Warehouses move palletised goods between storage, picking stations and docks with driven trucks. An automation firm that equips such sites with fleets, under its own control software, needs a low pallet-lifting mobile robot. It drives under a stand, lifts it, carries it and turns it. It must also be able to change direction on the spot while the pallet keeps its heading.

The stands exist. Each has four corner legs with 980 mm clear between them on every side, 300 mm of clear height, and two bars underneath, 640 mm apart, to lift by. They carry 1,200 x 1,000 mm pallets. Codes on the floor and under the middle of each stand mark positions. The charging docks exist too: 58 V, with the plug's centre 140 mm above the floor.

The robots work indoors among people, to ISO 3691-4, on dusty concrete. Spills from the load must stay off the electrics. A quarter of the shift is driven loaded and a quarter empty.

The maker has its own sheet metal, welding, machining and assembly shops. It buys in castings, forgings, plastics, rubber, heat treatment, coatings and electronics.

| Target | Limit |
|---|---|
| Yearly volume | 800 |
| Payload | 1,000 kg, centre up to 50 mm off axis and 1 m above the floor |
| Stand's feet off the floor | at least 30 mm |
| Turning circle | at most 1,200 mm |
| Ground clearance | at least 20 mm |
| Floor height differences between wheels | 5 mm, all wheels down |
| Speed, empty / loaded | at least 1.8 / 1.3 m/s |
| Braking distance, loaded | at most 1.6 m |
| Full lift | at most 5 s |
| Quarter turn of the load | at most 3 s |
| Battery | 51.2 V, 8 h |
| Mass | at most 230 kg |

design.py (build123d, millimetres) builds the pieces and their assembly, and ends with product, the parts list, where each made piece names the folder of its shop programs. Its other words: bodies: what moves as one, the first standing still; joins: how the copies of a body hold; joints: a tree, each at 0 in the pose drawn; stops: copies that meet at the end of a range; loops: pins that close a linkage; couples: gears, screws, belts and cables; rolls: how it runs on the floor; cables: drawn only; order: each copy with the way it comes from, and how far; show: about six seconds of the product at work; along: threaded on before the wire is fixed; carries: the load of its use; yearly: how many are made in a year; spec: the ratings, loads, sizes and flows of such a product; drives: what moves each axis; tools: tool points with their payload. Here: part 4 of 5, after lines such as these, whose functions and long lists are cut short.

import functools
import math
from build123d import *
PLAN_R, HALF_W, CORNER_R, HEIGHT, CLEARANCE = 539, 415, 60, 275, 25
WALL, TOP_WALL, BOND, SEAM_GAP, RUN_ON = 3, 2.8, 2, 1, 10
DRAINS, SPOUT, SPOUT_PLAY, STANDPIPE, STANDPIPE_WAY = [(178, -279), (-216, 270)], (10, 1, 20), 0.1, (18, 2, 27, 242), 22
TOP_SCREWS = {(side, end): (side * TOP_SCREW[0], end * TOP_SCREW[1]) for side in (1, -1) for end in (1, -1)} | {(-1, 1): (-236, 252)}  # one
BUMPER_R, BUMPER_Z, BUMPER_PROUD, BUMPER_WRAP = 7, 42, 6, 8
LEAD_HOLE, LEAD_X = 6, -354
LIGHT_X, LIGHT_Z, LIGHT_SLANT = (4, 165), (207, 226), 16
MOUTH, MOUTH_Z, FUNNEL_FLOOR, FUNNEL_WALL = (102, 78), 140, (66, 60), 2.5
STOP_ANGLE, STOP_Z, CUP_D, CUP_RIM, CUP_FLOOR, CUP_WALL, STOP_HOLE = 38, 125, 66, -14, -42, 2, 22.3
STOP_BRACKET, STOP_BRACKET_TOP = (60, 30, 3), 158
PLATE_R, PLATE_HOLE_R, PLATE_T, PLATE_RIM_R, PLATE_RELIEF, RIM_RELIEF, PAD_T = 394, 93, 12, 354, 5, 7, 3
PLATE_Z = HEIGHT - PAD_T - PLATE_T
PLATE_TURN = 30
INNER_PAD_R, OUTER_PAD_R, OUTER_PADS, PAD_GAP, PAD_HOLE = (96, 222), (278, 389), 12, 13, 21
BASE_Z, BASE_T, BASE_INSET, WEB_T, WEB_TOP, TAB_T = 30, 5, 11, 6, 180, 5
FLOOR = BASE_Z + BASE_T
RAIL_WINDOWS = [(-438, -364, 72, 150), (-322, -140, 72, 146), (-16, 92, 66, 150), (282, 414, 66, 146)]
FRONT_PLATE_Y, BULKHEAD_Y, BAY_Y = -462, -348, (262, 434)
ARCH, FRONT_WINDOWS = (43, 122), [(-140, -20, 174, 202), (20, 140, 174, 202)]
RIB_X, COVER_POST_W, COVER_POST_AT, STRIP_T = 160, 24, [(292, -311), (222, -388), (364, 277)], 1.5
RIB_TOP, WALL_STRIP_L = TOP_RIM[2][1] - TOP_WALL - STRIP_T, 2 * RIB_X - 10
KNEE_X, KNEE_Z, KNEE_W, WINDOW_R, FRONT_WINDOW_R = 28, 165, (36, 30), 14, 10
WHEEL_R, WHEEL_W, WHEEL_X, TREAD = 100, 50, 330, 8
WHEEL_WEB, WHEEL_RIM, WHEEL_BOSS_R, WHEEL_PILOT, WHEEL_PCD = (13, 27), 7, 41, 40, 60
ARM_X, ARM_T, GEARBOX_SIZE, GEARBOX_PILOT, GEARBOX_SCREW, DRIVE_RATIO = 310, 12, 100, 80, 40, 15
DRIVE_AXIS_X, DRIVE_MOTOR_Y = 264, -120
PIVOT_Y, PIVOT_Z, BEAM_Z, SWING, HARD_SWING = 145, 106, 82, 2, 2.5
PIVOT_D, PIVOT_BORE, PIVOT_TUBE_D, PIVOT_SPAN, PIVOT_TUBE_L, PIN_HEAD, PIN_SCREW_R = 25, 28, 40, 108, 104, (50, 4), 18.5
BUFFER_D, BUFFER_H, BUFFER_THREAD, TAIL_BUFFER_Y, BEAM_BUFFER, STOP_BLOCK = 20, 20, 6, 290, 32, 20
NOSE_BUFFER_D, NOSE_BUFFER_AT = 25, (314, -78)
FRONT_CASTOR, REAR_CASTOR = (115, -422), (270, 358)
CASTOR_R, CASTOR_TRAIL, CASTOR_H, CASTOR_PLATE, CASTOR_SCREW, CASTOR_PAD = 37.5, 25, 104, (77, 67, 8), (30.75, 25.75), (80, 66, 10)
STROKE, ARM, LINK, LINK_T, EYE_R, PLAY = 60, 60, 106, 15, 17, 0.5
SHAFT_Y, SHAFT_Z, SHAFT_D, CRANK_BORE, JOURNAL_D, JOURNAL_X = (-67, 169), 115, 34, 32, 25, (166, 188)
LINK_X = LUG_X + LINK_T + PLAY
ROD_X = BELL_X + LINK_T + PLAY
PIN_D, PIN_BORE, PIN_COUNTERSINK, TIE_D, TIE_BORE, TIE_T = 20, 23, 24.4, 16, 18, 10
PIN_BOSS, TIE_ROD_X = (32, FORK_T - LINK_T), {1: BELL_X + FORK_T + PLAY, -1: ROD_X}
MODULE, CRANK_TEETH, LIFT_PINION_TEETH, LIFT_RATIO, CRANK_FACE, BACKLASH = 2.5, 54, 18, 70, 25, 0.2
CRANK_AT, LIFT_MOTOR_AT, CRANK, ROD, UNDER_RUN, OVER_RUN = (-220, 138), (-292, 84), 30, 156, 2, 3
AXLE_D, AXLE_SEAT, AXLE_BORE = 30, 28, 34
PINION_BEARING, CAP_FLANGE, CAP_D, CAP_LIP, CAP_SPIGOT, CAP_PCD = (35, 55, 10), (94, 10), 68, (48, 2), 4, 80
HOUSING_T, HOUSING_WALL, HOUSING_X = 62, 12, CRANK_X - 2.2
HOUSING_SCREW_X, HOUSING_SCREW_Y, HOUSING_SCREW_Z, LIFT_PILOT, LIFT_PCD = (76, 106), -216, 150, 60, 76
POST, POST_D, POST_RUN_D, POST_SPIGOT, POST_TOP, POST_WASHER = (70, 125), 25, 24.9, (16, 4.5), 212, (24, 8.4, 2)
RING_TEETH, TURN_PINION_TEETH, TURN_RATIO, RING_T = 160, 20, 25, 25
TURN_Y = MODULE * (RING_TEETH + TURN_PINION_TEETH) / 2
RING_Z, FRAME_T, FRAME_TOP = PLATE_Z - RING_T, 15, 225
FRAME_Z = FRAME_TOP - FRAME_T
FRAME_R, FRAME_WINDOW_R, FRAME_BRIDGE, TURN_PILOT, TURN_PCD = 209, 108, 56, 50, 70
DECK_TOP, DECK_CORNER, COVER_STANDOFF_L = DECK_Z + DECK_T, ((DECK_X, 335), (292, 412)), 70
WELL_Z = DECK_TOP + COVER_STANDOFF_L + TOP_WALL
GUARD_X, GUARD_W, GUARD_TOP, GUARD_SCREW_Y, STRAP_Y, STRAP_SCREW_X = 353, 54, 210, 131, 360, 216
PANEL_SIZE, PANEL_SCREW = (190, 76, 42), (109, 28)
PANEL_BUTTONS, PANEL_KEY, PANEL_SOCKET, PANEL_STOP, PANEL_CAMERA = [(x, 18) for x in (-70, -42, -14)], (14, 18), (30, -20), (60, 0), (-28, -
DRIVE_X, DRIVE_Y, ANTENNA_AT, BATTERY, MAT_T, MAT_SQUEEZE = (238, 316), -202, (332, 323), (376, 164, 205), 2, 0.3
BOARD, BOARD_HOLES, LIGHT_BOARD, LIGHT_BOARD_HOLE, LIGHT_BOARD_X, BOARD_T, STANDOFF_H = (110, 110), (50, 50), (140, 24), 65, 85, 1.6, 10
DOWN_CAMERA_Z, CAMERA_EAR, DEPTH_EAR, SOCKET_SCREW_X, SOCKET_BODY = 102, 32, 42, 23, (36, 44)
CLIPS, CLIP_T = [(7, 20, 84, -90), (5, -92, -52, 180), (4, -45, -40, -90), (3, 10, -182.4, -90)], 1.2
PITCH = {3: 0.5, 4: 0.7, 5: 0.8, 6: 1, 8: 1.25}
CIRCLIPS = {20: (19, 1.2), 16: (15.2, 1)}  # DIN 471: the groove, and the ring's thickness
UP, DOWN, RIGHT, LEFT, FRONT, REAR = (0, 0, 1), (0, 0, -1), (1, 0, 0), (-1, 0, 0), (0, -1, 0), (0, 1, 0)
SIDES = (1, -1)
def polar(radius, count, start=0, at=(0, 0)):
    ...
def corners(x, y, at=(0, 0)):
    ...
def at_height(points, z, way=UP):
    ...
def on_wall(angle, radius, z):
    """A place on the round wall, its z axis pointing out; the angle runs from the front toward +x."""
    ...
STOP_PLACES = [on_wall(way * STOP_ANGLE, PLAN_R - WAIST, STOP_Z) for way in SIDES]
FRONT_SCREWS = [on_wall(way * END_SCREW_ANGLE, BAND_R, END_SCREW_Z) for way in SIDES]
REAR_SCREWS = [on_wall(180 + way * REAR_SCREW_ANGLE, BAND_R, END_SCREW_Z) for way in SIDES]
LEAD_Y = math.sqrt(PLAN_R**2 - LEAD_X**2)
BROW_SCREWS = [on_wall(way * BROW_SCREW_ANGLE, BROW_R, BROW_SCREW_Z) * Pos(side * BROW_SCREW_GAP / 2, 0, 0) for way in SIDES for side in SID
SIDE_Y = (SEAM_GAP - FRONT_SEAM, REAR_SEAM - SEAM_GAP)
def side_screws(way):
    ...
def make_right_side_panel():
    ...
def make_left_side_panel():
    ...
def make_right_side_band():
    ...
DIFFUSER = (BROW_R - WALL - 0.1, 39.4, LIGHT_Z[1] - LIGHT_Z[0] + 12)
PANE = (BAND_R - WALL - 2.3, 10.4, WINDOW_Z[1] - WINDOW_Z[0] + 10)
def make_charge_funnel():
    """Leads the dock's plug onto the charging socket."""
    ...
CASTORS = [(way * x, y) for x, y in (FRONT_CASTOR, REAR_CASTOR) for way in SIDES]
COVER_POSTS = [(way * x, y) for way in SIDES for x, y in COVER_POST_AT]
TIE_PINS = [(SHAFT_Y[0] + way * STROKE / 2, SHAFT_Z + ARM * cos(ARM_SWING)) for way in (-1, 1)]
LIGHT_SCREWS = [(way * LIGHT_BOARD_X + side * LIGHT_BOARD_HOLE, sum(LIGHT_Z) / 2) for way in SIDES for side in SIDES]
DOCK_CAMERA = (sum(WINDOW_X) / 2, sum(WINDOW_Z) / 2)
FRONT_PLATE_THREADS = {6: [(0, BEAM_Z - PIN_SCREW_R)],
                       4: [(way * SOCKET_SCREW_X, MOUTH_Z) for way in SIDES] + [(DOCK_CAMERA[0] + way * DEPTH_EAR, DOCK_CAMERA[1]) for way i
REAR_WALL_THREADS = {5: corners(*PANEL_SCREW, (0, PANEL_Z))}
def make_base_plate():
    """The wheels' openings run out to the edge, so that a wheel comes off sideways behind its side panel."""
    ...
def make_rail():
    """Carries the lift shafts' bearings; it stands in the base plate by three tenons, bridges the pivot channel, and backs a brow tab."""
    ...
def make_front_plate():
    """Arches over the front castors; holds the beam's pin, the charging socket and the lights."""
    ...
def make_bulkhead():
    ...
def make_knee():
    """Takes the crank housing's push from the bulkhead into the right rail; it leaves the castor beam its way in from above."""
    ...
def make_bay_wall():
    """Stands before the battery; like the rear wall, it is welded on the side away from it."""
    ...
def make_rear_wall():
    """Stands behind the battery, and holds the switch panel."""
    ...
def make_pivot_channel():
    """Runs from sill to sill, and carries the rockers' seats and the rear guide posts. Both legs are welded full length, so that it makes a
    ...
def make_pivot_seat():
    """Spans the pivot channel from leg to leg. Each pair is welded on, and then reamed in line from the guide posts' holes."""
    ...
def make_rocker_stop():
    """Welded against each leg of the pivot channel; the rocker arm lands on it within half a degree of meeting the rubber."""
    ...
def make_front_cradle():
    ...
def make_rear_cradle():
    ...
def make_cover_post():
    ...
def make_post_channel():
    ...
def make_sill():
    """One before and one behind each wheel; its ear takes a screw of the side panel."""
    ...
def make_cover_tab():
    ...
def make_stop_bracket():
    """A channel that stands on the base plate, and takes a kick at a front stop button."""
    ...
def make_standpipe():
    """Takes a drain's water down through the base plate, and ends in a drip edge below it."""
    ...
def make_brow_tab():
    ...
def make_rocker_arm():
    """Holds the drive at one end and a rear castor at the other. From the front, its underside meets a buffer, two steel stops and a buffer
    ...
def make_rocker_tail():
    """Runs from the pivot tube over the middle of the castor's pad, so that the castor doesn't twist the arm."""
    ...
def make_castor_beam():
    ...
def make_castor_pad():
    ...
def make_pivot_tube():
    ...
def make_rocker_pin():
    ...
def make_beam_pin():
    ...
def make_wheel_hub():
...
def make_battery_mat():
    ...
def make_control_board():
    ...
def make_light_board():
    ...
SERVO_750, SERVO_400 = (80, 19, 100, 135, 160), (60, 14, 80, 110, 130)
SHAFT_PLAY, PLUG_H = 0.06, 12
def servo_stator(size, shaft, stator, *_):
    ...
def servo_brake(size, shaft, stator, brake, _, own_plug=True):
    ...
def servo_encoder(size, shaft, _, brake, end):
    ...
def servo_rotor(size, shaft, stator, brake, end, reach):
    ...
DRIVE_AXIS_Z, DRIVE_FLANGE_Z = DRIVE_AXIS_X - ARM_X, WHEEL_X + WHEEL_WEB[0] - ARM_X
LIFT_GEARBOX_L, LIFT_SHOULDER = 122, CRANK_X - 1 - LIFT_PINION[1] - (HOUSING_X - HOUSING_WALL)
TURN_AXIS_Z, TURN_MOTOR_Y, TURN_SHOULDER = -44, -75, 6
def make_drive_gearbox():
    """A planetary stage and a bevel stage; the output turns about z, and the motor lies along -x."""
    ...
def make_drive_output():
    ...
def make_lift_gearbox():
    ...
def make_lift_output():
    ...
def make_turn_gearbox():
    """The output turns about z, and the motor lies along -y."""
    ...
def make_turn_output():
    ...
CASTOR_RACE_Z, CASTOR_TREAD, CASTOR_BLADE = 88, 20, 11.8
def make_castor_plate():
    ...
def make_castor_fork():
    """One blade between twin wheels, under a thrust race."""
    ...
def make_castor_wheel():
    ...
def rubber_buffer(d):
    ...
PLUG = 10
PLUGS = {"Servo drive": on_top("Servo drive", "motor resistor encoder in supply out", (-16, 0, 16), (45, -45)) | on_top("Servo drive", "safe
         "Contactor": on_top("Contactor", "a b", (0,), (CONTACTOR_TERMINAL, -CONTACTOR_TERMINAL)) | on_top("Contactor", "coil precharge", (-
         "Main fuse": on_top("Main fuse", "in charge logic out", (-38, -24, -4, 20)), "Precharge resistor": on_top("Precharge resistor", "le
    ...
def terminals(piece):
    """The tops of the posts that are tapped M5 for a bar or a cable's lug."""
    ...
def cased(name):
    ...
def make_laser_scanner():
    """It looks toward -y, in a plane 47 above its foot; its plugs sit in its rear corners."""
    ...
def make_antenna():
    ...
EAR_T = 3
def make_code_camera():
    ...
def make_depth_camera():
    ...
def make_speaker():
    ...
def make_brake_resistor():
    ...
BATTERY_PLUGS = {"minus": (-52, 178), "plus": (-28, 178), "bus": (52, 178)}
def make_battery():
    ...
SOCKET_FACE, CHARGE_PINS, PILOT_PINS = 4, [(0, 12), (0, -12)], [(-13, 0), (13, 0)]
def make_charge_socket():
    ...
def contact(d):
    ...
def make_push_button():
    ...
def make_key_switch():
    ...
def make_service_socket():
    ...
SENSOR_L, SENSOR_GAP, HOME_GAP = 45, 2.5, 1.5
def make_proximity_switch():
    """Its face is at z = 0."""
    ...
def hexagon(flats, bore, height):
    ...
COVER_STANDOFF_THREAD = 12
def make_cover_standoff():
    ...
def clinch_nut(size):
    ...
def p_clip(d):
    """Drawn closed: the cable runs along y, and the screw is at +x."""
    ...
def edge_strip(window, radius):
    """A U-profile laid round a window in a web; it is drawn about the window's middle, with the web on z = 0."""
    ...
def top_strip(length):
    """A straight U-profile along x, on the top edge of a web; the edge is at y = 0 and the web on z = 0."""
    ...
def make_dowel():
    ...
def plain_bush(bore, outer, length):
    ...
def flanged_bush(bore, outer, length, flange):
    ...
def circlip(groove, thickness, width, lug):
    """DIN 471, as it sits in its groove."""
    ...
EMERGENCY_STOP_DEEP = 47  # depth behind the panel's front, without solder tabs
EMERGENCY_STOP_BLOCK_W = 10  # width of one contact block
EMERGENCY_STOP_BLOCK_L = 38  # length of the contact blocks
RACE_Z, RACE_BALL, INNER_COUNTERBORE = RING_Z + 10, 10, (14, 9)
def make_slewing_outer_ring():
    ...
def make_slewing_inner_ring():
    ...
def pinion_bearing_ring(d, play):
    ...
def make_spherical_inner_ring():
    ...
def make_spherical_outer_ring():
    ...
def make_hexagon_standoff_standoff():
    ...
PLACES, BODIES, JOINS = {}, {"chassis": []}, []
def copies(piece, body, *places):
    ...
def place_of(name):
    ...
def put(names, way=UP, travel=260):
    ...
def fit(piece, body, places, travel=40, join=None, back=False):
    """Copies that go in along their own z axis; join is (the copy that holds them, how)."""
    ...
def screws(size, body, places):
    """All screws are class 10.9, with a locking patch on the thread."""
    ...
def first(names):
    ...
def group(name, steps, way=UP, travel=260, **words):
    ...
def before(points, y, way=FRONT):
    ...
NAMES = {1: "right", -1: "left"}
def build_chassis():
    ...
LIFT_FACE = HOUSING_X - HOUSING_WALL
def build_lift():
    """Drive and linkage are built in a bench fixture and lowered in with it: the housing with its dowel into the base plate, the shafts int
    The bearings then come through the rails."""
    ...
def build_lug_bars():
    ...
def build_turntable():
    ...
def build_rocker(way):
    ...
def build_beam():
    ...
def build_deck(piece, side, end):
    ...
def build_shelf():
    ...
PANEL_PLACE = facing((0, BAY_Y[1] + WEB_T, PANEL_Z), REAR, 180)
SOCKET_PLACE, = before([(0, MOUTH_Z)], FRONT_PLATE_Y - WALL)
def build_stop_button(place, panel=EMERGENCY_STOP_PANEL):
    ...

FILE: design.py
def build_electrics():
    steps = fit("Board standoff", "chassis", before(LIGHT_SCREWS, FRONT_PLATE_Y)) + screws("M3x10 button", "chassis", before(LIGHT_SCREWS, FRONT_PLATE_Y + WEB_T, REAR))
    steps += fit("Light board", "chassis", before([(way * LIGHT_BOARD_X, sum(LIGHT_Z) / 2) for way in SIDES], FRONT_PLATE_Y - STANDOFF_H))
    steps += screws("M3x6 button", "chassis", before(LIGHT_SCREWS, FRONT_PLATE_Y - STANDOFF_H - BOARD_T))
    steps += fit("Charge funnel", "chassis", before([(0, MOUTH_Z)], FRONT_PLATE_Y))
    socket = copies("Charge socket", "chassis", SOCKET_PLACE) + copies("Charge pin", "chassis", *[SOCKET_PLACE * Pos(*p) for p in CHARGE_PINS])
    steps += put(socket + copies("Pilot pin", "chassis", *[SOCKET_PLACE * Pos(*p) for p in PILOT_PINS]), FRONT, 100)
    steps += screws("M4x12 button", "chassis", before(FRONT_PLATE_THREADS[4][:2], FRONT_PLATE_Y - WALL - SOCKET_FACE))
    steps += fit("Depth camera", "chassis", before([DOCK_CAMERA], FRONT_PLATE_Y)) + screws("M4x8 button", "chassis", before(FRONT_PLATE_THREADS[4][2:], FRONT_PLATE_Y - EAR_T))
    face, buttons = PANEL_PLACE * Pos(0, 0, PANEL_SIZE[2]), [Pos(*p) for p in PANEL_BUTTONS]
    panel, behind = first(sheet := copies("Switch panel", "chassis", PANEL_PLACE)), Pos(0, 0, -SWITCH_PANEL[4]) * Rot(180, 0, 0)
    panel += fit("Clinch nut M4", "chassis", [face * Pos(*p) * behind for p in PANEL_NUTS], 10, (sheet[0], "press"))
    panel += fit("Push button", "chassis", [face * p for p in buttons]) + fit("Button nut", "chassis", [face * p * behind for p in buttons])
    panel += fit("Key switch", "chassis", [face * Pos(*PANEL_KEY)]) + fit("Key nut", "chassis", [face * Pos(*PANEL_KEY) * behind])
    panel += fit("Service socket", "chassis", [face * Pos(*PANEL_SOCKET)]) + fit("Socket nut", "chassis", [face * Pos(*PANEL_SOCKET) * behind])
    panel += fit("Depth camera", "chassis", [face * Pos(*PANEL_CAMERA)]) + screws("M4x8 button", "chassis", [face * Pos(*p, EAR_T) for p in PANEL_NUTS])
    panel += build_stop_button(face * Pos(*PANEL_STOP))
    steps += group("switch panel", panel, REAR, 40) + screws("M5x8 button", "chassis", before(REAR_WALL_THREADS[5], BAY_Y[1] + WEB_T + SWITCH_PANEL[4], REAR))
    for place in STOP_PLACES:
        steps += fit("Stop cup", "chassis", [place]) + build_stop_button(place * Pos(0, 0, CUP_FLOOR), CUP_WALL + STOP_BRACKET[2])
    for piece, side, end in (("Right drive deck", 1, -1), ("Left drive deck", -1, -1), ("Power deck", 1, 1), ("Control deck", -1, 1)):
        steps += build_deck(piece, side, end)
    steps += put(copies("Wheel guard", "chassis", *[Pos(way * GUARD_X, 0, DECK_TOP) * Rot(0, 0, 90) for way in SIDES]), UP, 60)
    steps += screws("M5x8 button", "chassis", at_height(corners(GUARD_X, GUARD_SCREW_Y), DECK_TOP + GUARD[4]))
    bay = (0, (BAY_Y[0] + WEB_T + BAY_Y[1]) / 2)
    steps += put(copies("Battery mat", "chassis", Pos(*bay, FLOOR))) + put(copies("Battery", "chassis", Pos(*bay, FLOOR + MAT_T - MAT_SQUEEZE)))
    JOINS.append(["Battery mat-1", "Base plate-1", "glue"])
    steps += put(copies("Battery strap", "chassis", Pos(0, STRAP_Y, DECK_TOP)), UP, 90)
    return steps + screws("M5x8 button", "chassis", at_height([(way * STRAP_SCREW_X, STRAP_Y) for way in SIDES], DECK_TOP + STRAP[4]))


def glued(piece, place, host, way, travel=40):
    names = copies(piece, "chassis", place)
    JOINS.append([names[0], host, "glue"])
    return put(names, way, travel)


def bonded(piece, bond, place, host, way, travel):
    """Adhesive is gunned onto one cover piece, and the next is bedded in it."""
    names, glue = copies(piece, "chassis", Pos(0, 0, 0)), copies(bond, "chassis", place)
    JOINS.extend([[*glue, host, "glue"], [*names, *glue, "glue"]])
    return [{"put": glue, "in_place": "poured"}] + put(names, way, travel)


PANE_LEAN = -4.6
PANE_PLACE = on_wall(math.degrees(math.asin(DOCK_CAMERA[0] / PANE[0])), PANE[0], DOCK_CAMERA[1]) * Rot(PANE_LEAN, 0, 0)


def build_covers():
    """The end covers go on first, and their leads are plugged in through the open sides."""
    home = Pos(0, 0, 0)
    front = first(copies("Front band", "chassis", home)) + bonded("Front skirt", "Front bond", home, "Front band-1", FRONT, 220)
    front += glued("Front bumper", Rot(0, 0, 180), "Front skirt-1", FRONT, 200)
    front += glued("Light diffuser", on_wall(0, DIFFUSER[0], sum(LIGHT_Z) / 2), "Front band-1", REAR) + glued("Camera window", PANE_PLACE, "Front band-1", REAR)
    steps = group("front cover", front, FRONT, 220) + screws("M5x8 button", "chassis", FRONT_SCREWS) + screws("M3x8 black", "chassis", BROW_SCREWS)
    rear = first(copies("Rear band", "chassis", home)) + bonded("Rear skirt", "Rear bond", home, "Rear band-1", REAR, 270)
    rear += glued("Rear bumper", home, "Rear skirt-1", REAR, 200)
    steps += group("rear cover", rear, REAR, 270) + screws("M5x8 button", "chassis", REAR_SCREWS)
    for way in SIDES:
        side = first(panel := copies(f"{NAMES[way].capitalize()} side panel", "chassis", home))
        side += bonded(f"{NAMES[way].capitalize()} side band", "Side bond", Pos(0, sum(SIDE_Y) / 2, 0) * Rot(0, 0, 90 - 90 * way), panel[0], (-way, 0, 0), 40)
        steps += group(f"{NAMES[way]} side", side, (way, 0, 0), 90) + screws("M5x8 button", "chassis", side_screws(way))
    for web in ("Front plate-1", "Rear wall-1", *(f"Cover post-{k + 1}" for k in range(len(COVER_POSTS)))):
        steps += put(strip := copies("Post edge strip" if "post" in web else "Wall edge strip", "chassis", place_of(web) * Pos(0, RIB_TOP)), UP, 10)
        JOINS.append([*strip, web, "clamp"])
    top = first(copies("Top cover", "chassis", home)) + fit("Drain spout", "chassis", at_height(DRAINS, WELL_Z - SPOUT[2]), 25, ("Top cover-1", "glue"))
    steps += group("top cover", top, UP, 60) + screws("M5x12 button", "chassis", at_height(TOP_SCREWS.values(), WELL_Z))
    plate = first(copies("Lift plate", "turntable", Pos(0, 0, PLATE_Z)))
    plate += fit("Plate window", "turntable", at_height([(0, 0)], PLATE_Z + PLATE_RELIEF, DOWN), 10, ("Lift plate-1", "glue"))
    for piece, count in (("Inner pad", 4), ("Outer pad", OUTER_PADS)):
        plate += fit(piece, "turntable", [Pos(0, 0, HEIGHT - PAD_T) * Rot(0, 0, PLATE_TURN + k * 360 / count) for k in range(count)], 10, ("Lift plate-1", "glue"))
    return steps + group("lift plate", plate, UP, 40) + screws("M8x25 countersunk", "turntable", at_height(PLATE_SCREWS, PLATE_Z + PLATE_T))


ORDER = build_chassis() + build_lift() + build_shelf() + build_rocker(1) + build_rocker(-1) + build_beam() + build_electrics()
ORDER += build_lug_bars() + build_turntable() + build_covers()


# ======================================================================== Cables
def spot(copy, x, y, z, reach=0):
    """Where a cable ends: the body, the point, and how far from it the cable begins."""
    return next(body for body, names in BODIES.items() if copy in names), (place_of(copy) * Pos(x, y, z)).position, reach


def plug(copy, name):
    return spot(copy, *PLUGS[copy.rpartition("-")[0]][name], PLUG / 2)


def drive(k, name):
    return plug(f"Servo drive-{k}", name)


def board(name):
    return spot("Control board-1", *BOARD_PLUGS[name], BOARD_T + 1)


def light(k, name):
    return spot(f"Light board-{k}", *LIGHT_PLUGS[name], BOARD_T + 2.5)


def battery(name):
    return spot("Battery-1", BATTERY[0] / 2 + 10, *BATTERY_PLUGS[name])


def socket(x):
    return spot("Charge socket-1", x, SOCKET_BODY[1] / 2, -17)


def safety(name):
    return plug("Safety controller-1", name)


def stop_button(k):
    return spot(f"Stop button contacts-{k}", EMERGENCY_STOP_BLOCK_W / 2, -EMERGENCY_STOP_BLOCK_L / 2, 8 - EMERGENCY_STOP_DEEP)


def motor(kind, k, part):
    size, _, stator, brake, _ = SERVO_400 if kind == "Turn" else SERVO_750
    x, z = {"stator": (-size / 5, stator - 14), "brake": (0, (stator + brake) / 2), "encoder": (size / 5, brake + 10)}[part]
    return spot(f"{kind} {part}-{k}", x, size / 2 + PLUG_H / 2, z, PLUG_H / 2 if kind == "Turn" else 10)


def lead(d, colour, start, way, end):
    """A cable along the axes. Each word of its way moves it to that x, y or z, and a bare letter to its end's; two letters make a slant.
    Before the bar it rides on the body that it starts from; the bends on both sides of the bar make its loop."""
    words, points = way.replace("| ", "").split(), [start[1]]
    riding = len(way.partition("|")[0].split()) if "|" in way else 0
    for word in words:
        point, letters = list(points[-1]), word.rstrip("-.0123456789")
        for k in map("xyz".index, letters):
            point[k] = tuple(end[1])[k] if word == letters else float(word[1:])
        points.append(Vector(*point))
    ways = [(b - a).normalized() for a, b in zip(points, points[1:])]
    through = [(start[0], points[0] + ways[0] * start[2], ways[0])]
    for k, corner in enumerate(points[1:-1]):
        body, radius = start[0] if k < riding else "chassis", LOOP_R if riding and k in (riding - 1, riding) else BEND * d
        through += [(body, corner - ways[k] * radius, ways[k]), (body, corner + ways[k + 1] * radius, ways[k + 1])]
    through.append((end[0], points[-1] - ways[-1] * end[2], ways[-1]))
    through = through[:1] + [b for a, b in zip(through, through[1:]) if (b[1] - a[1]).length > 0.5]
    return {"d": d, "finish": f"{colour} rubber", "through": [[body, [round(v, 1) for v in at], [round(v, 2) + 0.0 for v in to]] for body, at, to in through]}


BEND, LOOP_R = 3.25, 30
CABLES = [
    # Battery, fuse, contactors and charging
    lead(8, "red", battery("plus"), "x y", plug("Main fuse-1", "in")),
    lead(8, "black", battery("minus"), "x y", plug("Distribution block-1", "minus")),
    lead(7, "red", socket(11), "z196 x204 z68 y108 z168 x316 z y156 x y", plug("Contactor-3", "b")),
    lead(7, "black", socket(0), "z212 x212 z166 y-360 x260 y-300 x208 y96 x z y", plug("Distribution block-1", "charge")),
    lead(3, "grey", socket(-11), "z196 y-428 x204 z172 y100 x260 z y152 x y", plug("Contactor-3", "coil")),
    lead(3, "grey", plug("Precharge resistor-1", "lead"), "z x", plug("Contactor-2", "precharge")),
    lead(4, "red", plug("Main fuse-1", "logic"), "y300 z186 x208 y264 x-192 y-336 x0 z228 x z y", plug("Converter-1", "plus")),
    lead(4, "black", plug("Distribution block-1", "logic"), "y100 z158 x204 y-440 z x y", plug("Converter-1", "minus")),
    # Supply of the four drives, and the braking resistor
    lead(7, "black", plug("Distribution block-1", "1"), "y-132 x300 z242 y x z", drive(1, "supply")),
    lead(7, "black", plug("Distribution block-1", "2"), "y-120 x z242 y z", drive(2, "supply")),
    lead(7, "black", plug("Distribution block-1", "3"), "z243 x196 z184 y-345 x z242 y z", drive(3, "supply")),
    lead(7, "black", plug("Distribution block-1", "4"), "z243 y72 z192 x196 y-361 x-264 z242 y-200 x y z", drive(4, "supply")),
    lead(7, "grey", plug("Brake resistor-1", "lead"), "y-108 z184 x284 z242 x y z", drive(1, "resistor")),
    # Motors and encoders
    lead(8, "black", motor("Drive", 1, "stator"), "y-76 | z xy", drive(1, "motor")),
    lead(5, "green", motor("Drive", 1, "encoder"), "y-76 | z xy", drive(1, "encoder")),
    lead(8, "black", motor("Drive", 2, "stator"), "y-76 | z xy", drive(3, "motor")),
    lead(5, "green", motor("Drive", 2, "encoder"), "y-76 | z xy", drive(3, "encoder")),
    lead(8, "black", motor("Lift", 1, "stator"), "x y z", plug("Braking contactor-1", "motor")),
    lead(8, "black", plug("Braking contactor-1", "drive"), "y-192 z194 x-188 y-280 x-280 z246 x y z", drive(4, "motor")),
    lead(5, "green", motor("Lift", 1, "encoder"), "x-204 z170 y-112 x z y", drive(4, "encoder")),
    lead(7, "black", motor("Turn", 1, "stator"), "x-92 | z39.7 x60 z88 y8 z42 x184 y-92 z116 y z242 x z", drive(2, "motor")),
    lead(5, "green", motor("Turn", 1, "encoder"), "x-92 | z38.7 y-84 z72 y-148 x184 y-192 z x y", drive(2, "encoder")),
    # CAN and 24 V, from drive to drive
    lead(4, "violet", board("drives"), "z x-320 y-104 x-276 y-268 x y", drive(4, "in")),
    lead(4, "violet", drive(4, "out"), "z232 x z", drive(3, "in")),
    lead(4, "violet", drive(3, "out"), "z232 y-340 x y z", drive(1, "in")),
    lead(4, "violet", drive(1, "out"), "z232 x z", drive(2, "in")),
    # Safety controller: safe torque off from drive to drive, brakes, coils, stop buttons, bumpers and scanners
    lead(4, "yellow", safety("drives"), "z164 x y-112 z206 x-304 z232 y x z", drive(4, "safe_in")),
    lead(4, "yellow", drive(4, "safe_out"), "z232 x z", drive(3, "safe_in")),
    lead(4, "yellow", drive(3, "safe_out"), "z238 y-340 x y z", drive(1, "safe_in")),
    lead(4, "yellow", drive(1, "safe_out"), "z232 x z", drive(2, "safe_in")),
    lead(3, "orange", motor("Drive", 1, "brake"), "y-76 | z224 y-268 z190 y-404 x156 z162 y-356 x-136 z184 x-364 z164 y z x", safety("right_brake")),
    lead(3, "orange", motor("Drive", 2, "brake"), "y-76 | z224 y-136 x-284 z188 x-360 y x-388 z x", safety("left_brake")),
    lead(3, "orange", motor("Lift", 1, "brake"), "z152 x-168 z x y", safety("lift_brake")),
    lead(3, "yellow", plug("Braking contactor-1", "coil"), "x-212 z168 y x z", safety("short_coil")),
    lead(4, "grey", plug("Converter-1", "safety"), "y-220 x-16 z168 x-176 y-180 z142 x-208 z170 x y z", safety("supply")),
    lead(4, "grey", spot("Service socket-1", 0, 0, -14), "y452 z100 x-200 y256 x-240 z70 x-212 y96 z44 y-136 x-392 y z x", safety("service")),
    lead(3, "violet", board("safety"), "z202 y124 z182 x-212 y-108 z162 x y z", safety("bus")),
    lead(3, "yellow", plug("Contactor-1", "coil"), "y208 z186 x184 y228 z70 x-184 z148 y-172 z128 x-208 z170 x z148 y z", safety("first_coil")),
    lead(3, "yellow", plug("Contactor-2", "coil"), "x264 z192 y204 x176 y224 z76 x-184 y-144 z134 x-208 z170 x-364 y z x", safety("second_coil")),
    lead(4, "yellow", stop_button(1), "z118 y476 z92 y448 z58 x-200 y284 x-228 z170 y-12 x-308 y-136 z y x", safety("rear_stop")),
    lead(4, "yellow", stop_button(2), "z78 x216 y-380 x180 y-352 z52 x-184 y-404 z86 x-328 y z x", safety("right_stop")),
    lead(4, "yellow", stop_button(3), "z92 y-292 x-328 y z x", safety("left_stop")),
    lead(3, "yellow", spot("Front bumper-1", -LEAD_X, LEAD_Y, BUMPER_Z), "y-312 x-388 z y x", safety("front_bumper")),
    lead(3, "yellow", spot("Rear bumper-1", LEAD_X, LEAD_Y, BUMPER_Z), "y z72 x z", plug("Cover socket-1", "rear")),
    lead(3, "yellow", plug("Cover socket-1", "front"), "z186 y112 x-216 y-132 x-388 y z x", safety("rear_bumper")),
    lead(3, "yellow", plug("Laser scanner-1", "fields"), "z116 x-88 z96 x-200 z70 y96 x-228 z40 x-208 y x-332 z x", safety("rear_scanner")),
    lead(3, "yellow", plug("Laser scanner-2", "fields"), "y-404 z170 x224 z140 x184 y-352 x-140 y-372 x-260 y-336 x-304 y-276 x y z", safety("right_scanner")),
    lead(3, "yellow", plug("Laser scanner-3", "fields"), "x-284 y-368 x-352 z170 y x z", safety("left_scanner")),
    lead(3, "grey", spot("Push button-3", 0, 3, -26), "y444 x-12 z192 x-168 z168 x-236 y-4 x-256 z188 y-128 x-388 z y x", safety("buttons")),
    lead(3, "grey", spot("Push button-2", 0, -3, -26), "y440 x y", spot("Push button-3", 0, -3, -26)),
    lead(3, "grey", spot("Key switch-1", 0, 0, -26), "y440 x-44 y460 z108 x-200 y256 x-228 z152 x-208 y-136 z172 x z y", safety("key")),
    # Control board
    lead(4, "grey", plug("Converter-1", "board"), "x56 z154 x-156 y-208 x-184 y z204 x z", board("supply")),
    lead(3, "violet", plug("Computer-1", "can"), "y-208 z184 x-184 y160 z204 y x z", board("computer")),
    lead(3, "violet", battery("bus"), "x208 z192 y444 x-16 z212 x-172 z182 x-228 y z202 x z", board("battery")),
    lead(3, "grey", spot("Push button-1", 0, 0, -26), "y436 z128 x-80 y468 z192 x-100 y448 z162 x-200 y388 x z182 y264 z202 y z", board("button")),
    lead(3, "grey", spot("Proximity switch-1", 0, 0, -SENSOR_L), "x-240 z y140 x z212 y z", board("down")),
    lead(3, "grey", spot("Proximity switch-2", 0, 0, -SENSOR_L), "x-228 z202 y-16 z182 y118 x z202 y z", board("up")),
    lead(3, "grey", spot("Proximity switch-3", 0, 0, -SENSOR_L), "z150 x-92 | z37.7 x32 z68 y-156 x-176 y124 z192 x-236 y148 x z212 y z", board("home")),
    lead(3, "grey", light(2, "in"), "z196 y-440 x-200 z38 y-24 z176 x-240 y108 x-384 z202 y x z", board("lights")),
    lead(3, "grey", light(2, "out"), "z198 x z", light(1, "in")),
    # Computer
    lead(4, "grey", plug("Converter-1", "computer"), "z226 x z", plug("Computer-1", "supply")),
    lead(4, "blue", plug("Laser scanner-1", "data"), "x-244 z156 y392 z182 y132 x-204 y-136 z x-168 y-164 x y", plug("Computer-1", "rear_scanner")),
    lead(4, "blue", plug("Laser scanner-2", "data"), "z x188 y-248 x-44 y-220 x y", plug("Computer-1", "right_scanner")),
    lead(4, "blue", plug("Laser scanner-3", "data"), "z x-280 y x", plug("Computer-1", "left_scanner")),
    lead(4, "blue", plug("Code camera-1", "lead"), "y40 z118 x-28 z40 x-184 z70 y-336 z122 x y-372 z y", plug("Computer-1", "floor")),
    lead(4, "blue", plug("Code camera-2", "lead"), "y-40 z160 x92 | z38.2 x-72 z70 x-100 y-140 x-168 z160 y-212 x z y", plug("Computer-1", "load")),
    lead(4, "blue", spot("Depth camera-1", 0, 7, 0), "y-448 x-160 z x y", plug("Computer-1", "dock")),
    lead(4, "blue", spot("Depth camera-2", 0, 0, 0), "y452 x-52 z106 x-196 z190 y132 z216 y104 z190 y z226 x z", plug("Computer-1", "rear")),
    lead(3, "black", plug("Antenna-1", "lead"), "x380 y140 x316 y112 x240 y-80 z152 x204 y-372 z132 x184 y-352 x z178 y-372 z y", plug("Computer-1", "antenna1")),
    lead(3, "black", plug("Antenna-2", "lead"), "y124 z218 y-124 x-288 y-256 x-204 z238 y-276 z x y", plug("Computer-1", "antenna2")),
    lead(3, "grey", plug("Speaker-1", "lead"), "y-460 z184 x184 y-352 x z y", plug("Computer-1", "speaker")),
]


# ======================================================================== The product
def thread(d, start, end, male=False, pitch=None):
    return {"male": male, "d": d, "pitch": pitch or PITCH[d], "from": list(start), "to": list(end)}


def threads_at(d, points, z0, z1):
    return [thread(d, (*p, z0), (*p, z1)) for p in points]


def bought(name, material, finish, grams, tapped_holes=None):
    return {"bought": name, "material": material, "finish": finish, "grams": grams} | ({"threads": tapped_holes} if tapped_holes else {})


def end_thread(shoulder, sizes):
    end = shoulder + pinion_end(*sizes) - 0.5
    return threads_at(6, [(0, 0)], end, end - 16)


def gearmotor_pieces(kind, name, grams, case_threads, output_threads):
    parts = (("gearbox", "aluminium", "anodised aluminium", case_threads), ("output", "steel", "ground steel", output_threads), ("stator", "steel", "black paint", None),
             ("brake", "steel", "dark grey paint", None), ("encoder", "pa6", "black plastic", None), ("rotor", "steel", "ground steel", None))
    return {f"{kind} {part}": bought(name, material, finish, mass, tapped_holes) for (part, material, finish, tapped_holes), mass in zip(parts, grams)}


def unit(piece, name, finish, grams):
    tapped_holes = threads_at(4, unit_screws([(piece, 0, 0)]), 0, 8) + [thread(5, (x, y, z), (x, y, z - 8)) for x, y, z in terminals(piece)]
    return {piece: bought(name, "aluminium" if "plastic" not in finish else "pa6", finish, grams, tapped_holes)}


STEEL, ALLOY, SHEET_ALLOY, CASE_STEEL = "structural steel S355", "aluminium 6061-T6", "aluminium 5052-H32", "case-hardening steel 16MnCr5"
FRAME_PAINT, SILVER, BLACK = "dark grey paint", "#c3cad0 paint", "#17181b plastic"
MADE = {
    (STEEL, FRAME_PAINT): ["Base plate", "Rail", "Front plate", "Bulkhead", "Knee", "Bay wall", "Rear wall", "Pivot seat", "Rocker stop", "Front cradle", "Rear cradle", "Sill",
                           "Cover post", "Cover tab", "Brow tab", "Rocker arm", "Rocker tail", "Castor beam", "Castor pad", "Pivot tube", "Lift shaft",
                           "Right bell crank", "Left bell crank", "Drive crank", "Pin boss"],
    ("mild steel S235", FRAME_PAINT): ["Pivot channel", "Post channel", "Stop bracket"],
    ("stainless steel 304", FRAME_PAINT): ["Standpipe"],
    (STEEL, "zinc steel"): ["Lift link", "Tie rod", "Crank rod", "Lug bar", "Stop washer", "End washer", "Rest collar", "Shaft bearing"],
    ("steel DC01", "black paint"): ["Wheel guard", "Battery strap", "Camera bracket", "Switch panel", "Pinion guard", "Ring guard"],
    (CASE_STEEL, "ground steel"): [*PINS, "Rocker pin", "Beam pin", "Crank axle", "Crank wheel", "Lift pinion", "Turn pinion"],
    ("copper", "tin-plated copper"): ["Bus bar"],
    ("hardened shaft steel", "ground steel"): ["Guide post"],
    ("cast iron", "#9a9c98 paint"): ["Wheel hub"],
    (ALLOY, "anodised aluminium"): ["Crank housing", "Pinion cap", "Guide sleeve"],
    (ALLOY, "black anodised aluminium"): ["Lift frame"],
    (ALLOY, "#59616e paint"): ["Lift plate"],
    (SHEET_ALLOY, "black anodised aluminium"): ["Right drive deck", "Left drive deck", "Power deck", "Control deck", "Computer shelf"],
    ("ABS", SILVER): ["Front skirt", "Rear skirt", "Right side panel", "Left side panel", "Top cover"],
    ("ABS", BLACK): ["Front band", "Rear band", "Right side band", "Left side band", "Charge funnel", "Drain spout"],
    ("ABS", "#c9bd92 plastic"): ["Stop cup"],
    ("acrylic", "#e6e8ff plastic"): ["Light diffuser"],
    ("acrylic", "#33363c plastic"): ["Camera window"],
    ("acrylic", "clear"): ["Plate window"],
    ("TPU", "#b3923c plastic"): ["Tyre"],
    ("rubber NBR", "#464e5e rubber"): ["Inner pad", "Outer pad", "Battery mat"],
    ("FR4", "green"): ["Control board", "Light board"]}
SERVO = "48 V brushless servo gearmotor, {} W, 3000 rpm, with 24 V spring brake {} N m, 1000-line encoder and {} planetary gearbox {}:1"
CASTOR, STOP_BUTTON = "twin-wheel swivel castor 75, polyurethane, ball races, 300 kg", "emergency stop button 22 mm, 40 mm head, twist release, 2 NC"
SOCKET, BUTTON, SERVICE = "docking charge socket 58 V 60 A, 2 poles and 2 pilots", "push button 16 mm, 24 V, 1 NO", "service inlet 24 V 5 A, two poles, M12 thread"
KEY_SWITCH, ADHESIVE = "key switch 16 mm, spring return, 24 V, 2 NO", "black polyurethane adhesive on primed faces, 2 mm bond line, {}"
SLEWING = "four-point ball slewing ring bearing 258 x 405 x 35, 160 outer teeth of module 2.5, sealed and greased for life, 70 kN, 8 kN m"
BALL_BEARING, PLAIN_BEARING = "sealed ball bearing 6907, 35 x 55 x 10, 9.5 kN", "spherical plain bearing GE 25, 25 x 42 x 20, PTFE lined, 51 kN"
BUSH = ("mild steel strip with sintered bronze and PTFE lining", "tin-plated steel")
SCREW_KINDS = {"": "ISO4762", "button": "ISO7380", "black": "ISO7380", "countersunk": "ISO10642"}
PIECES = {name: {"folder": name.lower().replace(" ", "_"), "material": material, "finish": finish} for (material, finish), names in MADE.items() for name in names}
PIECES["Lift frame"]["threads"] = [thread(12, (*HOME_FLAG, 0), (*HOME_FLAG, FRAME_T), pitch=1)]
PIECES["Rail"]["threads"] = [thread(12, (*p, 0), (*p, WEB_T), pitch=1) for p in TIE_PINS]
PIECES |= gearmotor_pieces("Drive", SERVO.format(750, 2.4, "right-angle", DRIVE_RATIO), (3100, 1500, 1900, 600, 150, 650),
                           threads_at(8, corners(GEARBOX_SCREW, GEARBOX_SCREW), 0, -18), threads_at(8, polar(WHEEL_PCD / 2, 6), DRIVE_FLANGE_Z, DRIVE_FLANGE_Z - 18))
PIECES |= gearmotor_pieces("Lift", SERVO.format(750, 3.2, "in-line", LIFT_RATIO) + " for 150 N m and 3.2 kN across its shaft", (3400, 700, 1900, 600, 150, 650),
                           threads_at(6, polar(LIFT_PCD / 2, 4), 0, -12), end_thread(LIFT_SHOULDER, LIFT_PINION))
PIECES |= gearmotor_pieces("Turn", SERVO.format(400, 1.5, "right-angle", TURN_RATIO), (1450, 330, 950, 350, 100, 330),
                           threads_at(5, polar(TURN_PCD / 2, 4, 45), 0, -12), end_thread(TURN_SHOULDER, TURN_PINION))
PIECES |= unit("Servo drive", "servo drive 48 V, 25 A, 75 A peak, CANopen, with 60 A brake chopper, safe torque off, safe brake control and encoder repeat", "#2b3038 paint", 420)
PIECES |= unit("Contactor", "sealed DC contactor 80 V 100 A, 24 V coil, with mirror contact", "black plastic", 190)
PIECES |= unit("Braking contactor", "short-circuit braking contactor, three poles 3 NO and 3 NC, 25 A, 24 V coil, with mirror contact", "grey plastic", 230)
PIECES |= unit("Main fuse", "covered fuse block 80 V: 100 A main, 60 A charging and 10 A converter", "grey plastic", 90)
PIECES |= unit("Precharge resistor", "aluminium-cased resistor 47 ohm 25 W", "brass", 30)
PIECES |= unit("Distribution block", "two-pole distribution block 125 A with four 30 A branch fuses", "grey plastic", 210)
PIECES |= unit("Computer", "fanless navigation computer with Wi-Fi, 24 V 25 W", "anodised aluminium", 850)
PIECES |= unit("Converter", "DC converter 48 V to 24 V, 240 W", "aluminium", 380)
PIECES |= unit("Laser scanner", "safety laser scanner 270 degrees, PL d, 3 m field, 24 V 4 W, Ethernet and a pair of safe outputs", "black plastic", 600)
PIECES |= unit("Safety controller", "two-channel safety controller PL e, 24 V 5 A, two supply inputs, 8k2 edge and encoder inputs, ten tested outputs, CAN", "yellow plastic", 520)
PIECES |= unit("Cover socket", "junction block with two M12 sockets, 4 poles, 24 V", "yellow plastic", 30)
PIECES |= unit("Antenna", "Wi-Fi antenna 2.4 and 5 GHz", "dark grey plastic", 30)
PIECES |= {
    "Castor plate": bought(CASTOR, "steel", "zinc steel", 480), "Castor fork": bought(CASTOR, "steel", "zinc steel", 560),
    "Castor wheel": bought(CASTOR, "polyurethane on steel", "#7a2420 plastic", 310),
    **{piece: bought(f"rubber stop {d} x {BUFFER_H} on a steel plate, one tapped hole M6", "rubber", "black rubber", grams, threads_at(6, [(0, 0)], 0, BUFFER_THREAD))
       for piece, d, grams in (("Rubber buffer", BUFFER_D, 12), ("Nose buffer", NOSE_BUFFER_D, 19))},
    "Battery": bought("LiFePO4 battery pack 51.2 V 40 Ah with BMS protection, thermistors, CAN and an on-off input", "steel", "#24456e paint", 17500),
    "Code camera": bought("code reading camera with ring light, 24 V 3 W, Ethernet", "aluminium", "black paint", 110),
    "Depth camera": bought("depth camera, USB 3.0, 5 V 2 W", "aluminium", "dark grey paint", 70),
    "Speaker": bought("boxed loudspeaker 8 ohm 3 W", "abs", "black plastic", 90), "Brake resistor": bought("aluminium-cased braking resistor 1 ohm 200 W, 10 kJ pulse", "aluminium", "aluminium", 520),
    "Charge socket": bought(SOCKET, "pa6", "black plastic", 70), "Charge pin": bought(SOCKET, "copper", "silver", 8), "Pilot pin": bought(SOCKET, "copper", "silver", 2),
    "Push button": bought(BUTTON, "stainless steel", "stainless steel", 14, [thread(16, (0, 0, 0), (0, 0, -16), True, 1)]),
    "Button nut": bought(BUTTON, "brass", "nickel", 3, [thread(16, (0, 0, 0), (0, 0, 3), pitch=1)]),
    "Key switch": bought(KEY_SWITCH, "stainless steel", "stainless steel", 22, [thread(16, (0, 0, 0), (0, 0, -16), True, 1)]),
    "Key nut": bought(KEY_SWITCH, "brass", "nickel", 3, [thread(16, (0, 0, 0), (0, 0, 3), pitch=1)]),
    **{f"{where} bond": bought(ADHESIVE.format(f"{grams} g"), "rubber", "black rubber", grams) for where, grams in (("Front", 80), ("Rear", 120), ("Side", 24))},
    "Service socket": bought(SERVICE, "pa6", "black plastic", 2.6, [thread(12, (0, 0, 0), (0, 0, -14), True, 1)]),
    "Socket nut": bought(SERVICE, "brass", "nickel", 2, [thread(12, (0, 0, 0), (0, 0, 4.3), pitch=1)]),
    "Proximity switch": bought("inductive proximity switch M12 x 1, 24 V, PNP, 4 mm", "brass", "nickel", 28, [thread(12, (0, 0, 0), (0, 0, -SENSOR_L), True, 1)]),
    "Front bumper": bought("switching safety edge, half-round 14 mm, self-adhesive, 24 V, 8k2 end resistor, front length", "rubber", "#30343a rubber", 150),
    "Rear bumper": bought("switching safety edge, half-round 14 mm, self-adhesive, 24 V, 8k2 end resistor, rear length", "rubber", "#30343a rubber", 150),
    "Stop button body": bought(STOP_BUTTON, "pa6", "black plastic", 14, [thread(22, (0, 0, -13), (0, 0, -0.5), True, 1.5)]),
    "Stop button head": bought(STOP_BUTTON, "pa6", "#c4202e plastic", 14), "Stop button contacts": bought(STOP_BUTTON, "pa6", "grey plastic", 28),
    "Stop button nut": bought(STOP_BUTTON, "pa6", "grey plastic", 4, [thread(22, (0, 0, -8), (0, 0, -2), pitch=1.5)]),
    "Slewing outer ring": bought(SLEWING, "alloy steel 42CrMo4, hardened", "blackened steel", 8500, threads_at(8, PLATE_SCREWS, 0, RING_T)),
    "Slewing inner ring": bought(SLEWING, "alloy steel 42CrMo4, hardened", "blackened steel", 6500),
    "Pinion bearing inner ring": bought(BALL_BEARING, "bearing steel", "ground steel", 35), "Pinion bearing outer ring": bought(BALL_BEARING, "bearing steel", "ground steel", 40),
    "Spherical inner ring": bought(PLAIN_BEARING, "bearing steel", "ground steel", 60), "Spherical outer ring": bought(PLAIN_BEARING, "bearing steel", "ground steel", 58),
    "Post washer": bought("large or penny washer ISO7093 M8, 24 x 2, zinc steel", "mild steel", "zinc steel", 6.2),
    "Link bush": bought("wrapped composite bush 20 x 23 x 15", *BUSH, 11), "Guide bush": bought("wrapped composite bush 25 x 28 x 25", *BUSH, 23),
    "Tie bush": bought("wrapped composite bush 16 x 18 x 10", *BUSH, 4),
    "Pivot bush": bought("flanged composite bush 25 x 28 x 21.5, flange 35", *BUSH, 24), "Axle bush": bought("flanged composite bush 30 x 34 x 26, flange 42", *BUSH, 46),
    "Pin circlip": bought("shaft circlip DIN 471 20 x 1.2, groove 19 x 1.3", "spring steel", "blackened spring steel", 1.3) | {"flexible": True},
    "Tie circlip": bought("shaft circlip DIN 471 16 x 1, groove 15.2 x 1.1", "spring steel", "blackened spring steel", 0.7) | {"flexible": True},
    "Axle circlip": bought("shaft circlip DIN 471 30 x 1.5, groove 28.6 x 1.6", "spring steel", "blackened spring steel", 3.3) | {"flexible": True},
    "Board standoff": bought("hexagon standoff M3 x 10, female-female, 5.5 across flats, brass", "brass", "brass", 1.76,
                             threads_at(3, [(0, 0)], 0, STANDOFF_H / 2) + threads_at(3, [(0, 0)], STANDOFF_H, STANDOFF_H / 2)),
    "Cover standoff": bought(f"hexagon standoff M5 x {COVER_STANDOFF_L}, female-female, 8 across flats, steel", "steel", "blackened steel", 27,
                             threads_at(5, [(0, 0)], 0, COVER_STANDOFF_THREAD) + threads_at(5, [(0, 0)], COVER_STANDOFF_L, COVER_STANDOFF_L - COVER_STANDOFF_THREAD)),
    "Sensor nut": {"bought": "ISO4035 M12x1"}, "Clinch nut M4": {"bought": "CLINCH M4"}, "Clinch nut M5": {"bought": "CLINCH M5"}, "Dowel": {"bought": "ISO2338 6x16"}}
PIECES |= {f"Cable clip {d}": bought(f"nylon P-clip {d} mm, 10 wide, M4, black", "pa6", "black plastic", 0.6) | {"flexible": True} for d, *_ in CLIPS}
PIECES |= {f"{web} edge strip": bought(f"clip-on rubber edge strip for 6 mm plate, {length} long", "rubber", "black rubber", length / 50) | {"flexible": True}
           for web, length in (("Rail", 280), ("Front", 279), ("Wall", WALL_STRIP_L), ("Post", COVER_POST_W))}
for piece in (name for name in PLACES if name.startswith("Screw ")):
    _, size, kind = (piece.split() + [""])[:3]
    PIECES[piece] = {"bought": f"{SCREW_KINDS[kind]} {size}"} | ({"finish": "zinc steel"} if kind == "button" else {})


def hinge(body, on, at, axis, limit=None, name=None, **words):
    return {"name": name or body, "type": "hinge", "on": on, "moves": body, "at": list(at), "axis": list(axis)} | ({"range": [-limit, limit]} if limit else {}) | words


def reducer(kind, k, rotor, output, ratio):
    return {"follows": rotor, "drive": output, "ratio": ratio, "between": [f"{kind} rotor-{k}", f"{kind} output-{k}"], "unit": True}


def loop(a, b, x, at):
    return {"between": [a, b], "at": [x, *at], "axis": list(RIGHT)}


JOINTS = [{"name": "lift", "type": "slide", "on": "chassis", "moves": "lift frame", "at": [0, 0, FRAME_Z], "axis": list(UP), "range": [0, STROKE]},
          hinge("turntable", "lift frame", (0, 0, RACE_Z), UP), hinge("turn pinion", "lift frame", (0, TURN_Y, FRAME_Z), UP),
          hinge("turn rotor", "lift frame", place_of("Turn rotor-1").position, REAR),
          hinge("crank", "chassis", (HOUSING_X, *CRANK_AT), RIGHT), hinge("crank rod", "crank", (ROD_X + LINK_T / 2, *CRANK_PIN), RIGHT),
          hinge("lift pinion", "chassis", (LIFT_FACE, *LIFT_MOTOR_AT), RIGHT), hinge("lift rotor", "chassis", place_of("Lift rotor-1").position, RIGHT),
          hinge("castor beam", "chassis", (0, FRONT_CASTOR[1], BEAM_Z), REAR, SWING)]  # beam and rockers follow an uneven floor; their ranges end where the rubber is first touched
LOOPS = [loop("crank rod", "front shaft", ROD_X + LINK_T / 2, TIE_ENDS[0])]
COUPLES = [{"follows": "turn pinion", "drive": "turntable", "ratio": -RING_TEETH / TURN_PINION_TEETH, "between": ["Turn pinion-1", "Slewing outer ring-1"]},
           {"follows": "lift pinion", "drive": "crank", "ratio": -CRANK_TEETH / LIFT_PINION_TEETH, "between": ["Lift pinion-1", "Crank wheel-1"]},
           reducer("Turn", 1, "turn rotor", "turn pinion", TURN_RATIO), reducer("Lift", 1, "lift rotor", "lift pinion", LIFT_RATIO)]
STOPS = [{"joint": "castor beam", "at": SWING, "between": ["Castor beam-1", "Rubber buffer-3"]}, {"joint": "castor beam", "at": -SWING, "between": ["Castor beam-1", "Rubber buffer-4"]}]

# At the joint, after the gearing: 2.39 N m (750 W) and 1.27 N m (400 W) at 3000 rpm; the peaks are the gearboxes' limits.
# The lift rises 30 mm a radian of crank at most: 14 kN is 141 N m at the pinion, and its 6.7 kN of tooth force is shared by the gearbox and the cap's bearing.
# The turntable has its full speed while the robot turns under a load that stands still; to turn 1000 kg a quarter it takes 2.4 s.
DRIVES = [{"joint": "lift", "by": ["Lift stator-1", "Lift rotor-1"], "rated": 14000, "peak": 20000, "speed": 20, "brake": True},
          {"joint": "turntable", "by": ["Turn stator-1", "Turn rotor-1"], "rated": 220, "peak": 450, "speed": 90, "brake": True}]
for k, end in enumerate(("front", "rear")):
    JOINTS.append(hinge(f"{end} shaft", "chassis", (0, SHAFT_Y[k], SHAFT_Z), RIGHT))
    for way in SIDES:
        link_x, name = way * (LINK_X + LINK_T / 2), f"{end} {NAMES[way]}"
        JOINTS.append(hinge(f"{name} link", f"{end} shaft", (link_x, *ARM_TIPS[k]), RIGHT))
        LOOPS.append(loop(f"{name} link", "lift frame", link_x, LUG_PINS[k]))
for k, way in enumerate(SIDES, 1):
    side, tie_x = NAMES[way], way * (TIE_ROD_X[way] + TIE_T / 2)
    JOINTS += [hinge(f"{side} tie rod", "front shaft", (tie_x, *TIE_ENDS[0]), RIGHT),
               hinge(f"{side} rocker", "chassis", (way * (ARM_X + ARM_T / 2), PIVOT_Y, PIVOT_Z), RIGHT, SWING),
               hinge(f"{side} wheel", f"{side} rocker", (way * (WHEEL_X + WHEEL_W / 2), 0, WHEEL_R), RIGHT),
               hinge(f"{side} rotor", f"{side} rocker", place_of(f"Drive rotor-{k}").position, REAR)]
    LOOPS.append(loop(f"{side} tie rod", "rear shaft", tie_x, TIE_ENDS[1]))
    COUPLES.append(reducer("Drive", k, f"{side} rotor", f"{side} wheel", way * DRIVE_RATIO))
    STOPS += [{"joint": f"{side} rocker", "at": sign * SWING, "between": [f"Rocker arm-{k}", f"{buffer} buffer-{k}"]} for sign, buffer in ((1, "Nose"), (-1, "Rubber"))]
    DRIVES.append({"joint": f"{side} wheel", "by": [f"Drive stator-{k}", f"Drive rotor-{k}"], "rated": 33, "peak": 95, "speed": 1200, "brake": True})
    for end, on, (x, y) in (("front", "castor beam", CASTORS[k - 1]), ("rear", f"{side} rocker", CASTORS[k + 1])):
        JOINTS += [hinge(f"{end} {side} swivel", on, (x, y, CASTOR_RACE_Z), UP), hinge(f"{end} {side} castor", f"{end} {side} swivel", (x, y - CASTOR_TRAIL, CASTOR_R), RIGHT)]
WHEELS = [[f"{NAMES[way]} wheel", f"Tyre-{k}"] for k, way in enumerate(SIDES, 1)]
WHEELS += [[body, *names] for body, names in BODIES.items() if body.endswith(" castor")]


def placed(piece, shape):
    return [place * shape for place in PLACES[piece]]


if __name__ == "__main__":
    assembly = Compound(children=[
        *placed("Base plate", make_base_plate()),  # Base plate
        *placed("Pivot channel", make_pivot_channel()),  # Pivot channel
        *placed("Rail", make_rail()),  # Rail
        *placed("Post channel", make_post_channel()),  # Post channel
        *placed("Bulkhead", make_bulkhead()),  # Bulkhead
        *placed("Front plate", make_front_plate()),  # Front plate
        *placed("Bay wall", make_bay_wall()),  # Bay wall
        *placed("Rear wall", make_rear_wall()),  # Rear wall
        *placed("Knee", make_knee()),  # Knee
        *placed("Pivot seat", make_pivot_seat()),  # Pivot seat
        *placed("Rocker stop", make_rocker_stop()),  # Rocker stop
        *placed("Front cradle", make_front_cradle()),  # Front cradle
        *placed("Rear cradle", make_rear_cradle()),  # Rear cradle
        *placed("Sill", make_sill()),  # Sill
        *placed("Cover post", make_cover_post()),  # Cover post
        *placed("Cover tab", make_cover_tab()),  # Cover tab
        *placed("Stop bracket", make_stop_bracket()),  # Stop bracket
        *placed("Standpipe", make_standpipe()),  # Standpipe
        *placed("Brow tab", make_brow_tab()),  # Brow tab
        *placed("Rail edge strip", edge_strip(RAIL_WINDOWS[0], WINDOW_R)),  # Rail edge strip
        *placed("Front edge strip", edge_strip(FRONT_WINDOWS[0], FRONT_WINDOW_R)),  # Front edge strip
        *placed("Wall edge strip", top_strip(WALL_STRIP_L)),  # Wall edge strip
        *placed("Post edge strip", top_strip(COVER_POST_W)),  # Post edge strip
        *placed("Rubber buffer", rubber_buffer(BUFFER_D)),  # Rubber buffer
        *placed("Nose buffer", rubber_buffer(NOSE_BUFFER_D)),  # Nose buffer
        *placed("Cable clip 7", p_clip(7)),  # Cable clip 7
        *placed("Cable clip 5", p_clip(5)),  # Cable clip 5
        *placed("Cable clip 4", p_clip(4)),  # Cable clip 4
        *placed("Cable clip 3", p_clip(3)),  # Cable clip 3
        *placed("Brake resistor", make_brake_resistor()),  # Brake resistor
        *placed("Speaker", make_speaker()),  # Speaker
        *placed("Safety controller", cased("Safety controller")),  # Safety controller
        *placed("Braking contactor", cased("Braking contactor")),  # Braking contactor
        *placed("Cover socket", cased("Cover socket")),  # Cover socket
        *placed("Camera bracket", make_camera_bracket()),  # Camera bracket
        *placed("Clinch nut M4", clinch_nut(4)),  # Clinch nut M4
        *placed("Code camera", make_code_camera()),  # Code camera
        *placed("Guide post", make_guide_post()),  # Guide post
        *placed("Post washer", washer(*POST_WASHER)),  # Post washer
        *placed("Rest collar", make_rest_collar()),  # Rest collar
        *placed("Crank housing", make_crank_housing()),  # Crank housing
        *placed("Axle bush", flanged_bush(AXLE_D, AXLE_BORE, 26, 42)),  # Axle bush
        *placed("Lift gearbox", make_lift_gearbox()),  # Lift gearbox
        *placed("Lift output", make_lift_output()),  # Lift output
        *placed("Lift stator", servo_stator(*SERVO_750)),  # Lift stator
        *placed("Lift brake", servo_brake(*SERVO_750)),  # Lift brake
        *placed("Lift encoder", servo_encoder(*SERVO_750)),  # Lift encoder
        *placed("Lift rotor", servo_rotor(*SERVO_750, LIFT_GEARBOX_L - 37)),  # Lift rotor
        *placed("Lift pinion", make_lift_pinion()),  # Lift pinion
        *placed("Pinion bearing inner ring", pinion_bearing_ring(PINION_BEARING[0], 0)),  # Pinion bearing inner ring
        *placed("Pinion bearing outer ring", pinion_bearing_ring(PINION_BEARING[1], SHAFT_PLAY)),  # Pinion bearing outer ring
        *placed("Pinion cap", make_pinion_cap()),  # Pinion cap
        *placed("End washer", make_end_washer()),  # End washer
        *placed("Crank wheel", make_crank_wheel()),  # Crank wheel
        *placed("Crank axle", make_crank_axle()),  # Crank axle
        *placed("Crank pin", make_crank_pin()),  # Crank pin
        *placed("Link pin", make_link_pin()),  # Link pin
        *placed("Axle circlip", circlip(28.6, 1.5, 3.5, 5)),  # Axle circlip
        *placed("Lift shaft", make_lift_shaft()),  # Lift shaft
        *placed("Right bell crank", make_right_bell_crank()),  # Right bell crank
        *placed("Left bell crank", make_left_bell_crank()),  # Left bell crank
        *placed("Drive crank", make_drive_crank()),  # Drive crank
        *placed("Tie pin", make_tie_pin()),  # Tie pin
        *placed("Long link pin", make_long_link_pin()),  # Long link pin
        *placed("Lift link", make_lift_link()),  # Lift link
        *placed("Link bush", plain_bush(PIN_D, PIN_BORE, LINK_T)),  # Link bush
        *placed("Pin circlip", circlip(*CIRCLIPS[PIN_D], 2.6, 4)),  # Pin circlip
        *placed("Crank rod", make_crank_rod()),  # Crank rod
        *placed("Pin boss", make_pin_boss()),  # Pin boss
        *placed("Boss pin", make_boss_pin()),  # Boss pin
        *placed("Tie rod", make_tie_rod()),  # Tie rod
        *placed("Tie bush", plain_bush(TIE_D, TIE_BORE, TIE_T)),  # Tie bush
        *placed("Tie circlip", circlip(*CIRCLIPS[TIE_D], 2.2, 3.7)),  # Tie circlip
        *placed("Shaft bearing", make_shaft_bearing()),  # Shaft bearing
        *placed("Spherical inner ring", make_spherical_inner_ring()),  # Spherical inner ring
        *placed("Spherical outer ring", make_spherical_outer_ring()),  # Spherical outer ring
        *placed("Proximity switch", make_proximity_switch()),  # Proximity switch
        *placed("Sensor nut", hexagon(18, 12, 6)),  # Sensor nut
        *placed("Lug bar", make_lug_bar()),  # Lug bar
        *placed("Computer shelf", make_computer_shelf()),  # Computer shelf
        *placed("Clinch nut M5", clinch_nut(5)),  # Clinch nut M5
        *placed("Computer", cased("Computer")),  # Computer
        *placed("Converter", cased("Converter")),  # Converter
        *placed("Lift frame", make_lift_frame()),  # Lift frame
        *placed("Guide sleeve", make_guide_sleeve()),  # Guide sleeve
        *placed("Guide bush", plain_bush(POST_D, PIVOT_BORE, 25)),  # Guide bush
        *placed("Turn gearbox", make_turn_gearbox()),  # Turn gearbox
        *placed("Turn output", make_turn_output()),  # Turn output
        *placed("Turn stator", servo_stator(*SERVO_400)),  # Turn stator
        *placed("Turn brake", servo_brake(*SERVO_400, own_plug=False)),  # Turn brake
        *placed("Turn encoder", servo_encoder(*SERVO_400)),  # Turn encoder
        *placed("Turn rotor", servo_rotor(*SERVO_400, -TURN_MOTOR_Y - 12)),  # Turn rotor
        *placed("Dowel", make_dowel()),  # Dowel
        *placed("Stop washer", make_stop_washer()),  # Stop washer
        *placed("Slewing outer ring", make_slewing_outer_ring()),  # Slewing outer ring
        *placed("Slewing inner ring", make_slewing_inner_ring()),  # Slewing inner ring
        *placed("Turn pinion", make_turn_pinion()),  # Turn pinion
        *placed("Ring guard", make_ring_guard()),  # Ring guard
        *placed("Pinion guard", make_pinion_guard()),  # Pinion guard
        *placed("Rocker arm", make_rocker_arm()),  # Rocker arm
        *placed("Rocker tail", make_rocker_tail()),  # Rocker tail
        *placed("Pivot tube", make_pivot_tube()),  # Pivot tube
        *placed("Castor pad", make_castor_pad()),  # Castor pad
        *placed("Pivot bush", flanged_bush(PIVOT_D, PIVOT_BORE, 21.5, 35)),  # Pivot bush
        *placed("Drive gearbox", make_drive_gearbox()),  # Drive gearbox
        *placed("Drive output", make_drive_output()),  # Drive output
        *placed("Drive stator", servo_stator(*SERVO_750)),  # Drive stator
        *placed("Drive brake", servo_brake(*SERVO_750)),  # Drive brake
        *placed("Drive encoder", servo_encoder(*SERVO_750)),  # Drive encoder
        *placed("Drive rotor", servo_rotor(*SERVO_750, -DRIVE_MOTOR_Y - 31)),  # Drive rotor
        *placed("Wheel hub", make_wheel_hub()),  # Wheel hub
        *placed("Tyre", make_tyre()),  # Tyre
        *placed("Castor plate", make_castor_plate()),  # Castor plate
        *placed("Castor fork", make_castor_fork()),  # Castor fork
        *placed("Castor wheel", make_castor_wheel()),  # Castor wheel
        *placed("Rocker pin", make_rocker_pin()),  # Rocker pin
        *placed("Castor beam", make_castor_beam()),  # Castor beam
        *placed("Beam pin", make_beam_pin()),  # Beam pin
        *placed("Board standoff", make_hexagon_standoff_standoff()),  # Board standoff
        *placed("Light board", make_light_board()),  # Light board
        *placed("Charge funnel", make_charge_funnel()),  # Charge funnel
        *placed("Charge socket", make_charge_socket()),  # Charge socket
        *placed("Charge pin", contact(8)),  # Charge pin
        *placed("Pilot pin", contact(4)),  # Pilot pin
        *placed("Depth camera", make_depth_camera()),  # Depth camera
        *placed("Switch panel", make_switch_panel()),  # Switch panel
        *placed("Push button", make_push_button()),  # Push button
        *placed("Button nut", hexagon(19, 16, 3)),  # Button nut
        *placed("Key switch", make_key_switch()),  # Key switch
        *placed("Key nut", hexagon(19, 16, 3)),  # Key nut
        *placed("Service socket", make_service_socket()),  # Service socket
        *placed("Socket nut", hexagon(14, 12, 4.3)),  # Socket nut
        *placed("Right drive deck", make_right_drive_deck()),  # Right drive deck
        *placed("Servo drive", cased("Servo drive")),  # Servo drive
        *placed("Laser scanner", make_laser_scanner()),  # Laser scanner
        *placed("Cover standoff", make_cover_standoff()),  # Cover standoff
        *placed("Left drive deck", make_left_drive_deck()),  # Left drive deck
        *placed("Power deck", make_power_deck()),  # Power deck
        *placed("Contactor", cased("Contactor")),  # Contactor
        *placed("Main fuse", cased("Main fuse")),  # Main fuse
        *placed("Precharge resistor", cased("Precharge resistor")),  # Precharge resistor
        *placed("Distribution block", cased("Distribution block")),  # Distribution block
        *placed("Bus bar", make_bus_bar()),  # Bus bar
        *placed("Antenna", make_antenna()),  # Antenna
        *placed("Control deck", make_control_deck()),  # Control deck
        *placed("Control board", make_control_board()),  # Control board
        *placed("Wheel guard", make_wheel_guard()),  # Wheel guard
        *placed("Battery mat", make_battery_mat()),  # Battery mat
        *placed("Battery", make_battery()),  # Battery
        *placed("Battery strap", make_battery_strap()),  # Battery strap
        *placed("Right side panel", make_right_side_panel()),  # Right side panel
        *placed("Right side band", make_right_side_band()),  # Right side band
        *placed("Left side panel", make_left_side_panel()),  # Left side panel
